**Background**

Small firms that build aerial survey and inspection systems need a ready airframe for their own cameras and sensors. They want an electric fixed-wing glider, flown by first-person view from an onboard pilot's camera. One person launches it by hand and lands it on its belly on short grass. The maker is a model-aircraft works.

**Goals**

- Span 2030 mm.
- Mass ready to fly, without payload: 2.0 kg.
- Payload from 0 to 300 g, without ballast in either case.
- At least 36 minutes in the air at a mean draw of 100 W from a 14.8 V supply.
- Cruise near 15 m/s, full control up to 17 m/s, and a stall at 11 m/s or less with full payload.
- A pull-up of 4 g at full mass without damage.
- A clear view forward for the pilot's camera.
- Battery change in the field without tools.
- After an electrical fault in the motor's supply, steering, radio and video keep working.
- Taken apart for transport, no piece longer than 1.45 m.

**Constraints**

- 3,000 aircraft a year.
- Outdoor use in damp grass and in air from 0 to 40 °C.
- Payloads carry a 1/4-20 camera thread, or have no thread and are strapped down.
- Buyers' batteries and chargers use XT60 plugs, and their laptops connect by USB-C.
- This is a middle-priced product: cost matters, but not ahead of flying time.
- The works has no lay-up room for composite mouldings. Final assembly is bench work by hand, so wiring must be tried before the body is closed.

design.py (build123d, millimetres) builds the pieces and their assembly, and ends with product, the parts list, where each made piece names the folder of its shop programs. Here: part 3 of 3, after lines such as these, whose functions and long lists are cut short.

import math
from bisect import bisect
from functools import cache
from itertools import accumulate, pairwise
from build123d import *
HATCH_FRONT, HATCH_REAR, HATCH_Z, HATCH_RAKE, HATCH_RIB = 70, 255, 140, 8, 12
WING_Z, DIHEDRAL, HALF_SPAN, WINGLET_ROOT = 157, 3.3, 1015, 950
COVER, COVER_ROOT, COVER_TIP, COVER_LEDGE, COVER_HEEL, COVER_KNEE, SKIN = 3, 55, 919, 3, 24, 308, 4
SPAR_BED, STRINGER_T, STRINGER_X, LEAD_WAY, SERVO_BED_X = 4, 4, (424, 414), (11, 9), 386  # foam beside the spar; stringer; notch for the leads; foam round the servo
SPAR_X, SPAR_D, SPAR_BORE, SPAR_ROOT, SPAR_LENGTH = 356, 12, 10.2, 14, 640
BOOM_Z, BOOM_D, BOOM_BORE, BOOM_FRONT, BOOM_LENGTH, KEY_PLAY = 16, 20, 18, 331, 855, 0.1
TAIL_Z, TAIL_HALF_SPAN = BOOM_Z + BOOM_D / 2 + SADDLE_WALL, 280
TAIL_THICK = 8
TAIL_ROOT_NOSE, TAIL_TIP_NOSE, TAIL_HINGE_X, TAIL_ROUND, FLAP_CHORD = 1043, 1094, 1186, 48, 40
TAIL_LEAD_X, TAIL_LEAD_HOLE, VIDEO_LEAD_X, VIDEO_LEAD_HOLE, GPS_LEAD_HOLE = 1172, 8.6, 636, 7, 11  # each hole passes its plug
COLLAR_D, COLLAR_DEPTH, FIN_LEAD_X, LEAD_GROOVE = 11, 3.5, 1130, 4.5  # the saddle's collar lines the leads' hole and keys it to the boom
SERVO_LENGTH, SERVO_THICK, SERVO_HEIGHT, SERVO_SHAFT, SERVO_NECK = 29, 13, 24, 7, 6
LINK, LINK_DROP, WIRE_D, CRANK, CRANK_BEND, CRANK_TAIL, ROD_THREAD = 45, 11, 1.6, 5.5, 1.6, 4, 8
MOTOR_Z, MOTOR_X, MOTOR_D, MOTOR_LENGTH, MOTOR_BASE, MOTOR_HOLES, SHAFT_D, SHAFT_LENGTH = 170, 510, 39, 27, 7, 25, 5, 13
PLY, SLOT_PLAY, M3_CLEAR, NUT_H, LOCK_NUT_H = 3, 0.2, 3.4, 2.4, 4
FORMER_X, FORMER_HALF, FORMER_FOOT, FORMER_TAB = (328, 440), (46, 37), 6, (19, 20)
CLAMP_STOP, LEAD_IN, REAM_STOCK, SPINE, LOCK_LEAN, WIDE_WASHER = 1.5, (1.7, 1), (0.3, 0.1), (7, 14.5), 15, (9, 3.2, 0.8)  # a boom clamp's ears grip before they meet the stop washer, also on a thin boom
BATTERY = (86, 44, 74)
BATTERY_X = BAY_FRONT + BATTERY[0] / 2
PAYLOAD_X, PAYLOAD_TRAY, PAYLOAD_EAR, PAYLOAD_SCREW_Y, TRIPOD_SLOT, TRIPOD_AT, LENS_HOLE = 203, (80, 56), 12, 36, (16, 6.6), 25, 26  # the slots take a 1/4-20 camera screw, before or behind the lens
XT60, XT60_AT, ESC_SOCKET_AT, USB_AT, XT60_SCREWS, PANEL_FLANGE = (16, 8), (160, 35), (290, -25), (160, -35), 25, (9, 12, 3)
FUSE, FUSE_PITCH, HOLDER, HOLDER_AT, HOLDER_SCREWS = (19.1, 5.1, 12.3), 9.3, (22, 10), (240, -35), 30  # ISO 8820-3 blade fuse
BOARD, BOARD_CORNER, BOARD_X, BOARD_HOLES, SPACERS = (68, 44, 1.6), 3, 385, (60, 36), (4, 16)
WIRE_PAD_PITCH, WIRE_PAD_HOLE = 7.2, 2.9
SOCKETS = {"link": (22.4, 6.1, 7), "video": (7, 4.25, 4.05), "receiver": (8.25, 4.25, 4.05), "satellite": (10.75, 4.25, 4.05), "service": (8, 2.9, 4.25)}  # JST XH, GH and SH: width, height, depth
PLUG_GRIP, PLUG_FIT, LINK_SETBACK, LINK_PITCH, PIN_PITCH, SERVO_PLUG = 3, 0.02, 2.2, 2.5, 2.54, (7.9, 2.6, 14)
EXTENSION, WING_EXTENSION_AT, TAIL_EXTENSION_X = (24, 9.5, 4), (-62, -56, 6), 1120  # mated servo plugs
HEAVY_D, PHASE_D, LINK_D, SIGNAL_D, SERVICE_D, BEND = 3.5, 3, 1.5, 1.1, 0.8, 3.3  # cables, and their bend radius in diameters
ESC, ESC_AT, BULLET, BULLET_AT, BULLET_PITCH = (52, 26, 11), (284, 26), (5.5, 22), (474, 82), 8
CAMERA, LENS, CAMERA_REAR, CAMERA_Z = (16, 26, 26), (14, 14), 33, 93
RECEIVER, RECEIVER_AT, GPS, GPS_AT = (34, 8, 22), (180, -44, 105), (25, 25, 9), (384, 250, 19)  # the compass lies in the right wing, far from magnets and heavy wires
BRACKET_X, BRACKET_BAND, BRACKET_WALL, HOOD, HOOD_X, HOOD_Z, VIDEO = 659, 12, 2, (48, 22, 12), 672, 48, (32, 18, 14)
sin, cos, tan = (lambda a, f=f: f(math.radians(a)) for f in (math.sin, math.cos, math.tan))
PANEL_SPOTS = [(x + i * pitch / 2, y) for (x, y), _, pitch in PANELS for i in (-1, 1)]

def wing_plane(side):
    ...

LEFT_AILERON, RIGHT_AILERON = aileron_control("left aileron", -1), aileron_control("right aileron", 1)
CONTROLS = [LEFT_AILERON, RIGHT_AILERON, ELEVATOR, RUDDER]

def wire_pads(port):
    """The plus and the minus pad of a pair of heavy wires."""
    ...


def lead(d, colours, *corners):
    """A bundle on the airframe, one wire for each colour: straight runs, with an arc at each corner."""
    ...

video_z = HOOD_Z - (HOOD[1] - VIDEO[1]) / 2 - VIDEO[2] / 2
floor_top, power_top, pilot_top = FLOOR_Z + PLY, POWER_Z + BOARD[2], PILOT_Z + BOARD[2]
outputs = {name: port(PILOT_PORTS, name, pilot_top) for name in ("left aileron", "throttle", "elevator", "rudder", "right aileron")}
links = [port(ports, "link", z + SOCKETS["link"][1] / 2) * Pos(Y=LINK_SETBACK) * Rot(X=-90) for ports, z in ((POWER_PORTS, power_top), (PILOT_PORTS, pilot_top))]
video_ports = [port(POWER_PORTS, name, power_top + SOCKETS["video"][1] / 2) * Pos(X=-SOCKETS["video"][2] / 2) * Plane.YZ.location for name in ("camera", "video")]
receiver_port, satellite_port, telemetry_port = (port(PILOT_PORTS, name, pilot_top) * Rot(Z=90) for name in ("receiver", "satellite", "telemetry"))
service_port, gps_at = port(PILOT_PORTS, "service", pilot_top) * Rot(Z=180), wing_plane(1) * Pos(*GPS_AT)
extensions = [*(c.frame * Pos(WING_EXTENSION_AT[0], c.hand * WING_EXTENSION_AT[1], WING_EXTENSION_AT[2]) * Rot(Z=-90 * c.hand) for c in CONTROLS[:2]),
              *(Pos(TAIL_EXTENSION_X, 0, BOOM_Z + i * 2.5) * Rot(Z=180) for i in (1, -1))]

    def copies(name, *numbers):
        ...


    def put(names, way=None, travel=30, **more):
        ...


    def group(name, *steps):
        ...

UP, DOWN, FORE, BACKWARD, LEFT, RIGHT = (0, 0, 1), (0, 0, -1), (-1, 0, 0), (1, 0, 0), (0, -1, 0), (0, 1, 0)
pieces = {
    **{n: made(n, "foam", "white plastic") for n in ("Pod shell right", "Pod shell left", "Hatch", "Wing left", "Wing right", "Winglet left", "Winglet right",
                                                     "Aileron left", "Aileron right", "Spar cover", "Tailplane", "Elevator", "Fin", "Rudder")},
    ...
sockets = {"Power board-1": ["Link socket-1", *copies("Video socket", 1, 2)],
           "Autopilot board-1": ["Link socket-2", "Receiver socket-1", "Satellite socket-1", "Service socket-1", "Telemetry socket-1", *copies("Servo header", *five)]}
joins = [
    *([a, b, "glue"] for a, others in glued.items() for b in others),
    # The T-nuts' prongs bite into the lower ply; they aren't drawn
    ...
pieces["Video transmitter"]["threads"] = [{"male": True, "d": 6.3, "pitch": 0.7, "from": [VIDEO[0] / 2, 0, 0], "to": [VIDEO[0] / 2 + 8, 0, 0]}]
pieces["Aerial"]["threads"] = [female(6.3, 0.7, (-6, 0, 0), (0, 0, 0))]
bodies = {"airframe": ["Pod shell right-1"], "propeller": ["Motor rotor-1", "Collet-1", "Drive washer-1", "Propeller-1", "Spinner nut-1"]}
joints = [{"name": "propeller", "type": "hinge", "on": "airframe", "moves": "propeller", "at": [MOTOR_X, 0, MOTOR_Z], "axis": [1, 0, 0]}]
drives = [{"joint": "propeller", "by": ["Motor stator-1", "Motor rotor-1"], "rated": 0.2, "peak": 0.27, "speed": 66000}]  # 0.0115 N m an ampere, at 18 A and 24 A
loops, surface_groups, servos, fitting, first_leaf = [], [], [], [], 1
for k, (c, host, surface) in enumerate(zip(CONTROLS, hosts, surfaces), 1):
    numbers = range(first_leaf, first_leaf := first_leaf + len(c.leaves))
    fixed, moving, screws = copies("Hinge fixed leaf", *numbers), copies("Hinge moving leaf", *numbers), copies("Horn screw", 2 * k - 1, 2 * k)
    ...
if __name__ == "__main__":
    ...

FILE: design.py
    def wing_groups(k, side, hand, *more):
        """Servo and leads are laid in the open underside before the cover closes it."""
        below = CONTROLS[k - 1].way(z=-1)
        outward = (0, side * cos(DIHEDRAL), sin(DIHEDRAL))
        return [group(f"{hand} spar", put(f"Spar-{k}"), put(f"Wing stiffener-{k}", outward, 80)),
                group(f"{hand} wing", put(f"Wing {hand}-1"), put(f"@{hand} spar", below, 40), servos[k - 1], put(f"Servo connector-{k}", below), *more,
                      put(f"Spar cover-{k}", below), put(copies("Wing sleeve", k, k + 2), UP, 50), *fitting[k - 1], put(f"Winglet {hand}-1", outward, 40))]

    def former_group(k, name, way):
        ends = (2 * k - 1, 2 * k)
        return group(f"{name} bulkhead", put(f"{name.title()} former-1"), put(f"Boom clamp-{k}", way), put(copies("Flange screw", *ends), way),
                     *(put(copies(part, *ends), [-v for v in way]) for part in ("Flange washer", "Flange nut")),
                     put(f"Stop washer-{k}", (0, way[0], 0)), put(f"Clamp screw-{k}", UP), put(f"Clamp nut-{k}", DOWN), *(put(f"{name.title()} nut plate-{n}", UP) for n in (1, 2)), put(copies("T-nut", *ends), DOWN, 15))

    four = (1, 2, 3, 4)
    order = [
        former_group(1, "front", BACKWARD), former_group(2, "rear", FORE),
        # The heavy wires are soldered to the loose power board, and to the two XT60 sockets and the fuse holder at their other ends
        *(group(name, put(board_name), put(sockets[board_name], UP, 15)) for name, board_name in (("power module", "Power board-1"), ("autopilot", "Autopilot board-1"))),
        group("electronics", put("Autopilot tray-1"), put(copies("Stack screw", *four), DOWN, 45), *(put(copies(name, *four), UP, 40) for name in ("Stack nut", "Short spacer")),
              put("@power module", UP, 40), put(copies("Long spacer", *four), UP), put("@autopilot", UP), put(copies("Board nut", *four), UP), put(copies("Link plug", 1, 2), RIGHT, 15)),
        group("motor", put("Firewall-1"), put("Firewall-2", FORE), put(["Motor stator-1", "Motor rotor-1"], BACKWARD), put(copies("Motor washer", *four), FORE), put(copies("Motor screw", *four), FORE)),
        group("floor", put("Battery floor-1"), put(copies("Tray nut", 1, 2), DOWN), put([*copies("Battery pad", 1, 2), "Speed controller-1"], UP), put("Cable tie-1", in_place="tied")),
        group("left shell", put("Pod shell left-1"), put("Magnet-1", UP), put("Receiver-1", RIGHT, 50)),
        group("hatch", put("Hatch-1"), put(["Hatch tongue-1", "Magnet-3", "Magnet-4"], DOWN)),
        *surface_groups, *wing_groups(1, -1, "left"), *wing_groups(2, 1, "right", put("Satellite receiver-1", RIGHT_AILERON.way(z=1))),
        group("wing", put("@left wing"), put("Wing joiner-1", (0, cos(DIHEDRAL), -sin(DIHEDRAL)), 170), put("Locating tube-1", DOWN), put("@right wing", (0, cos(DIHEDRAL), sin(DIHEDRAL)), 170)),
        group("tailplane", put("Tailplane-1"), servos[2], *fitting[2]),
        group("fin", put("Fin-1"), put("Fin stiffener-1", RIGHT), servos[3], *fitting[3]),
        group("tail", put("Boom-1"), put("Video bracket-1", FORE, 350), put("Clamp screw-3", UP), put("Clamp nut-3", DOWN),
              put("Video transmitter-1", BACKWARD, 45), put("Aerial-1", BACKWARD), put("Grommet-1", UP), put(copies("Servo connector", 3, 4), BACKWARD, 90),
              put("Tail saddle-1", UP), put("@tailplane", UP), put("Tailplane stiffener-1", RIGHT, 2 * TAIL_HALF_SPAN), put("@fin", UP, 40)),
        # Frame, boom and all their leads are joined and tried on the open bench; the pod's shells are then closed round them
        group("frame", put("@front bulkhead"), put("@electronics", BACKWARD), put("@rear bulkhead", BACKWARD),
              put("@tail", BACKWARD, 130), put("Boom lock screw-1", (0, -sin(LOCK_LEAN), cos(LOCK_LEAN)), 140),  # then the clamps are tightened, through the tray
              put("@floor", FORE), put(["Battery socket-1", "Controller socket-1", "USB socket-1", "Fuse holder-1"], DOWN), put(copies("Panel screw", *range(1, len(PANEL_SPOTS) + 1)), UP),
              put(["Controller plug-1", "Motor fuse-1"], UP), put(copies("Video plug", 1, 2), path=[[8, 0, 0], [0, 0, 130]]), put([*copies("Servo plug", 2, 3, 4), "Service plug-1"], UP, 110)),
        put("Pod shell right-1"), put("Magnet-2", UP), put("@frame", LEFT, 70), put("@motor", LEFT, 50), put(copies("Phase connector", 1, 2, 3), UP, 130), put("Camera-1", LEFT), put("@left shell", LEFT, 70), put("Belly window-1", DOWN),
        put([*copies("Servo plug", 1, 5), "Receiver plug-1", "Satellite plug-1"], UP, 110), put("@wing", UP, 70), put(copies("Wing screw", *four), UP, 70),
        put("Collet-1", BACKWARD), put("Drive washer-1", BACKWARD, 40), put("Propeller-1", BACKWARD), put("Spinner nut-1", BACKWARD),
        put("Payload tray-1", UP, 150), put(copies("Tray screw", 1, 2), UP, 150),
        put("Battery-1", path=[[0, 0, 2], [33, 0, 0], [0, 0, 150]]), put(copies("Battery strap", 1, 2), in_place="threaded"), put("Battery plug-1", UP, 150),
        put("@hatch", (0.5, 0, 1), 60, turn={"at": [HATCH_FRONT, 0, 170], "axis": [0, -1, 0], "angle": 15}),
    ]

    # Wiring
    def mouth(place, kind, across=0, out=0):
        """Where a lead leaves its plug."""
        return (place * Pos(across, 0, (SOCKETS[kind][2] + PLUG_GRIP if kind in SOCKETS else PIN_PITCH + SERVO_PLUG[2]) + out)).position

    def down_to(place, kind, out):
        return mouth(place, kind, out=out), mouth(place, kind)

    def through_boom(y, z, side, top):
        return (riser_x, y, z), (riser_x, side, BOOM_Z + 26), (riser_x, side, top)

    def ends(k):
        """Of a servo's connector: the servo's end first."""
        return [(extensions[k] * Pos(X=i * EXTENSION[0] / 2)).position for i in (-1, 1)]

    def in_wing(side, x, *spans):
        return [(wing_plane(side) * Pos(x, side * span, COVER + 3)).position for span in spans]

    def aileron_leads(k, side):
        """The loop in the pod lets the wing be lifted to reach the plug."""
        control, (x, y, z), run = CONTROLS[k], WING_EXTENSION_AT, in_wing(side, lead_x, 460, 33)
        slack = [(spot, run[1].Y, height) for spot, height in ((run[1].X, 106), (BOARD_X + 22, 106), (BOARD_X + 22, 140))]
        return [lead(SIGNAL_D, SERVO_WIRES, control.at(x, -side * (CRANK / 2 + SERVO_NECK + SERVO_HEIGHT), z), ends(k)[0]),
                lead(SIGNAL_D, SERVO_WIRES, ends(k)[1], control.at(x, side * (y - EXTENSION[0]), z), *run, *slack, *down_to(outputs[control.name], "servo", 28))]

    def tail_leads(k, y, side, top, *way):
        """The servo's own lead is long enough for its connector to be drawn right out of the boom's open end, and plugged there."""
        near, far = ends(k)
        return [lead(SIGNAL_D, SERVO_WIRES, *way, (TAIL_LEAD_X, y, tail_top), (TAIL_LEAD_X, y, near.Z), (near.X, y, near.Z)),
                lead(SIGNAL_D, SERVO_WIRES, (far.X, -3.5, far.Z), *through_boom(-3.5, far.Z, side, top), *down_to(outputs[CONTROLS[k].name], "servo", top - 110))]

    def under_floor(start, *way):
        return [(*start, lugs_z), *((*spot, lugs_z - 12) for spot in (start, *way))]

    def to_power_board(start, name, k, square=True, aside=0):
        """aside: the y at which a lead passes the belly window."""
        x, y = wire_pads(name)[k]
        way = [(start[0] + 16, aside), (PAYLOAD_X + 27, aside), (PAYLOAD_X + 62, y)] if aside else [(start[0], y)] * square
        return *under_floor(start, *way, (heavy_x, y)), (heavy_x, y, arch_z), (BOARD_X + x, y, arch_z), (BOARD_X + x, y, power_top)

    def poles(spot, pitch=WIRE_PAD_PITCH):
        return [(spot[0] + i * pitch / 2, spot[1]) for i in (-1, 1)]

    arch_z, esc_z, lugs_z, tail_top = power_top + BEND * HEAVY_D + 0.3, floor_top + ESC[2] / 2, floor_top - 12, TAIL_Z + TAIL_THICK + 3
    heavy_x, riser_x, aft_x, lead_x = FORMER_X[0] - 10, FORMER_X[0] - 6.5, FORMER_X[1] - 7, SPAR_X + SPAR_D / 2 + SPAR_BED + 3
    esc_front, esc_rear, pack_rear = ESC_AT[0] - ESC[0] / 2, ESC_AT[0] + ESC[0] / 2, BATTERY_X + BATTERY[0] / 2
    battery_pins, esc_pins, (fuse_in, fuse_out) = poles(XT60_AT), poles(ESC_SOCKET_AT), poles(HOLDER_AT, FUSE_PITCH)
    SERVO_WIRES, VIDEO_WIRES, SIX_WIRES, POLES = "orange red brown", "yellow red black", "red white green yellow blue black", ("red", "black")
    vent, gps_run = 15 * sin(45), in_wing(1, lead_x + 4.5, 200, 27)
    phases = [("red", -1, -vent), ("yellow", 0, vent - 1.6), ("blue", 1, vent + 1.6)]
    leads = [
        *(lead(HEAVY_D, colour, (pack_rear, y := 12 - 7 * k, z := floor_top + 60 + 6 * k), (pack_rear + 12, y, z), (*pin, z), (*pin, floor_top + 17))
          for k, (colour, pin) in enumerate(zip(POLES, battery_pins))),
        *(lead(HEAVY_D, colour, *to_power_board(pin, "battery", k, aside=22 + 6 * k)) for k, (colour, pin) in enumerate(zip(POLES, battery_pins))),
        lead(HEAVY_D, "red", *to_power_board(fuse_in, "motor", 0)),
        lead(HEAVY_D, "red", *under_floor(fuse_out, esc_pins[0]), (*esc_pins[0], lugs_z)),
        lead(HEAVY_D, "black", *to_power_board(esc_pins[1], "motor", 1, square=False)),
        *(lead(HEAVY_D, colour, (esc_front, y := ESC_AT[1] - 4 + 7 * k, esc_z), (esc_front - 12, y, esc_z), (esc_front - 12, y, z := floor_top + 32 + 6 * k), (*pin, z), (*pin, floor_top + 17))
          for k, (colour, pin) in enumerate(zip(POLES, esc_pins))),
        *(lead(PHASE_D, colour, (esc_rear, y := ESC_AT[1] - 3 + 3.5 * i, esc_z), (esc_rear + 4, y, esc_z), (riser_x + 3, y, 54), (BOARD_X - 20, y, 54), (BOARD_X + 20, i * BULLET_PITCH, 54),
               (BULLET_AT[0], i * BULLET_PITCH, 54), (BULLET_AT[0], i * BULLET_PITCH, BULLET_AT[1])) for colour, i, _ in phases),
        *(lead(PHASE_D, colour, *((BULLET_AT[0], i * BULLET_PITCH, z) for z in (BULLET_AT[1] + BULLET[1], 116)), (501, y, MOTOR_Z - vent), (MOTOR_X + 4, y, MOTOR_Z - vent))
          for colour, i, y in phases),
        *(lead(LINK_D, colour, *(mouth(links[k], "link", (n - 3.5) * LINK_PITCH, out) for k, out in ((0, 0), (0, 8), (1, 8), (1, 0))))
          for n, colour in enumerate(("orange", "black", "white", "yellow", "black", "black", "red", "red"))),
        lead(SIGNAL_D, SERVO_WIRES, (esc_front, y := ESC_AT[1] + 9, esc_z), (esc_front - 8, y, esc_z), (esc_front - 8, y, 122), (BOARD_X, 10, 120), *down_to(outputs["throttle"], "servo", 8)),
        *aileron_leads(0, -1), *aileron_leads(1, 1),
        *tail_leads(2, -1.8, -22, 124, (TAIL_HINGE_X - LINK + SERVO_LENGTH - SERVO_SHAFT, -7, tail_top)),

        *tail_leads(3, 1.8, -27, 129, (FIN_LEAD_X, 1.8, 90), (FIN_LEAD_X, 1.8, tail_top)),
        lead(SIGNAL_D, VIDEO_WIRES, (BRACKET_X + 3, 0, video_z), (VIDEO_LEAD_X, 0, video_z), (VIDEO_LEAD_X, 0, 18), *through_boom(4, 16, 15.5, 116), (aft_x, 25, 116), *down_to(video_ports[1], "video", 12)),
        lead(SIGNAL_D, VIDEO_WIRES, (CAMERA_REAR, -8, 101), (37.5, -8, 101), (37.5, -26.5, 101), (60, -30, 104), (110, -42, 119), (160, -45, 119), (300, -45, 119),
             (FORMER_X[0] - 4, -32, 119), (aft_x, -27, 120), *down_to(video_ports[0], "video", 12)),  # taped along the wall, clear of the hatch's opening
        lead(SIGNAL_D, "red white green black", (RECEIVER_AT[0] + RECEIVER[0] / 2, *RECEIVER_AT[1:]), (260, *RECEIVER_AT[1:]), (310, -9, 121), *down_to(receiver_port, "receiver", 19)),
        lead(SIGNAL_D, SIX_WIRES, (gps_at * Pos(Z=-GPS[2] / 2)).position, *in_wing(1, GPS_AT[0], GPS_AT[1]), *gps_run, (gps_run[1].X, gps_run[1].Y, 112), (BOARD_X + 10, 12, 112), (BOARD_X + 10, 12, 136),
             *down_to(satellite_port, "satellite", 26)),
        lead(SERVICE_D, SIX_WIRES, (*USB_AT, floor_top - 6), (*USB_AT, 42), (USB_AT[0] + 20, -23, 42), (PAYLOAD_X + 27, -23, 42), (PAYLOAD_X + 52, -17, 42), (heavy_x - 1, -17, 42), (heavy_x - 1, -17, 112), *down_to(service_port, "service", 10)),
    ]

    def sticks(aileron, elevator, rudder):
        return {"left aileron servo": aileron, "right aileron servo": -aileron, "elevator servo": elevator, "rudder servo": rudder}

    product = {
        "name": "Fixed-wing FPV UAV glider aircraft",
        "yearly": 3000,
        "pieces": pieces, "bodies": bodies, "joins": joins, "joints": joints, "loops": loops, "drives": drives, "order": order,
        # Rails
        #   14.8 V, 27 A: battery > XT60 > 2.5 mm2 pair > power board (shunt); pulling that plug cuts all drives
        #   Motor branch, 24 A: power board > 40 A fuse > XT60 > 50 A speed controller, whose low-voltage cut-off guards the cells
        #     All other rails are tapped ahead of that fuse, so a short in the motor's own branch should leave them fed; battery, plug and power board are still shared, until a second battery is built in
        #   5 V, 5 A for the servos: own fuse and step-down converter on the power board > link > a resettable fuse at each servo header
        #   5 V, 1 A for autopilot and radios: second fuse and converter > link; diodes back it up from the servo rail and from USB
        #   14.8 V, 1 A: fuse and filter on the power board > camera and video transmitter
        #   3.3 V, 0.2 A: regulator on the autopilot board > controller, gyro, accelerometer, barometer, log memory
        # Motor, 21 A and 335 W at full throttle on a full battery: speed controller, three 1.5 mm2 phase leads with bullet connectors, through duct and firewall; its throttle lead goes to the autopilot, which keeps the motor stopped until it has sensed the throw and the propeller is well clear
        # Servos, 1 A each, with their own potentiometers: autopilot headers, three wires each along the spar or through the boom, with a connector beside each servo
        # Receiver and satellite receiver: the autopilot's serial ports, four and six wires; the receiver's failsafe stops the motor. A third port is free for a telemetry radio
        # USB socket and boot button, under the hatch: the autopilot's service port, six wires; its plug is the only one of the SH series, so no other lead fits there
        # Camera and video transmitter: the power board's video sockets, three wires each, the transmitter's through the boom
        "cables": [wire for bundle in leads for wire in bundle],
        "tools": [{"on": "Payload tray-1", "at": [PAYLOAD_X, 0, floor_top + PLY], "payload_kg": 0.3}],
        "balances": True,
        "show": [{"move": {"propeller": 1080 * (k + 1), **sticks(*angles)}, "seconds": 1, "steady": True}
                 for k, angles in enumerate([(0, -17, 0), (17, -7, 21), (17, 0, 0), (-17, 0, -21), (0, 17, 0), (0, 0, 0)])],
        "spec": {"grams": 2000, "size": [1297, 2030, None], "volts": 14.8, "watts": 100, "run_hours": 0.6},
    }
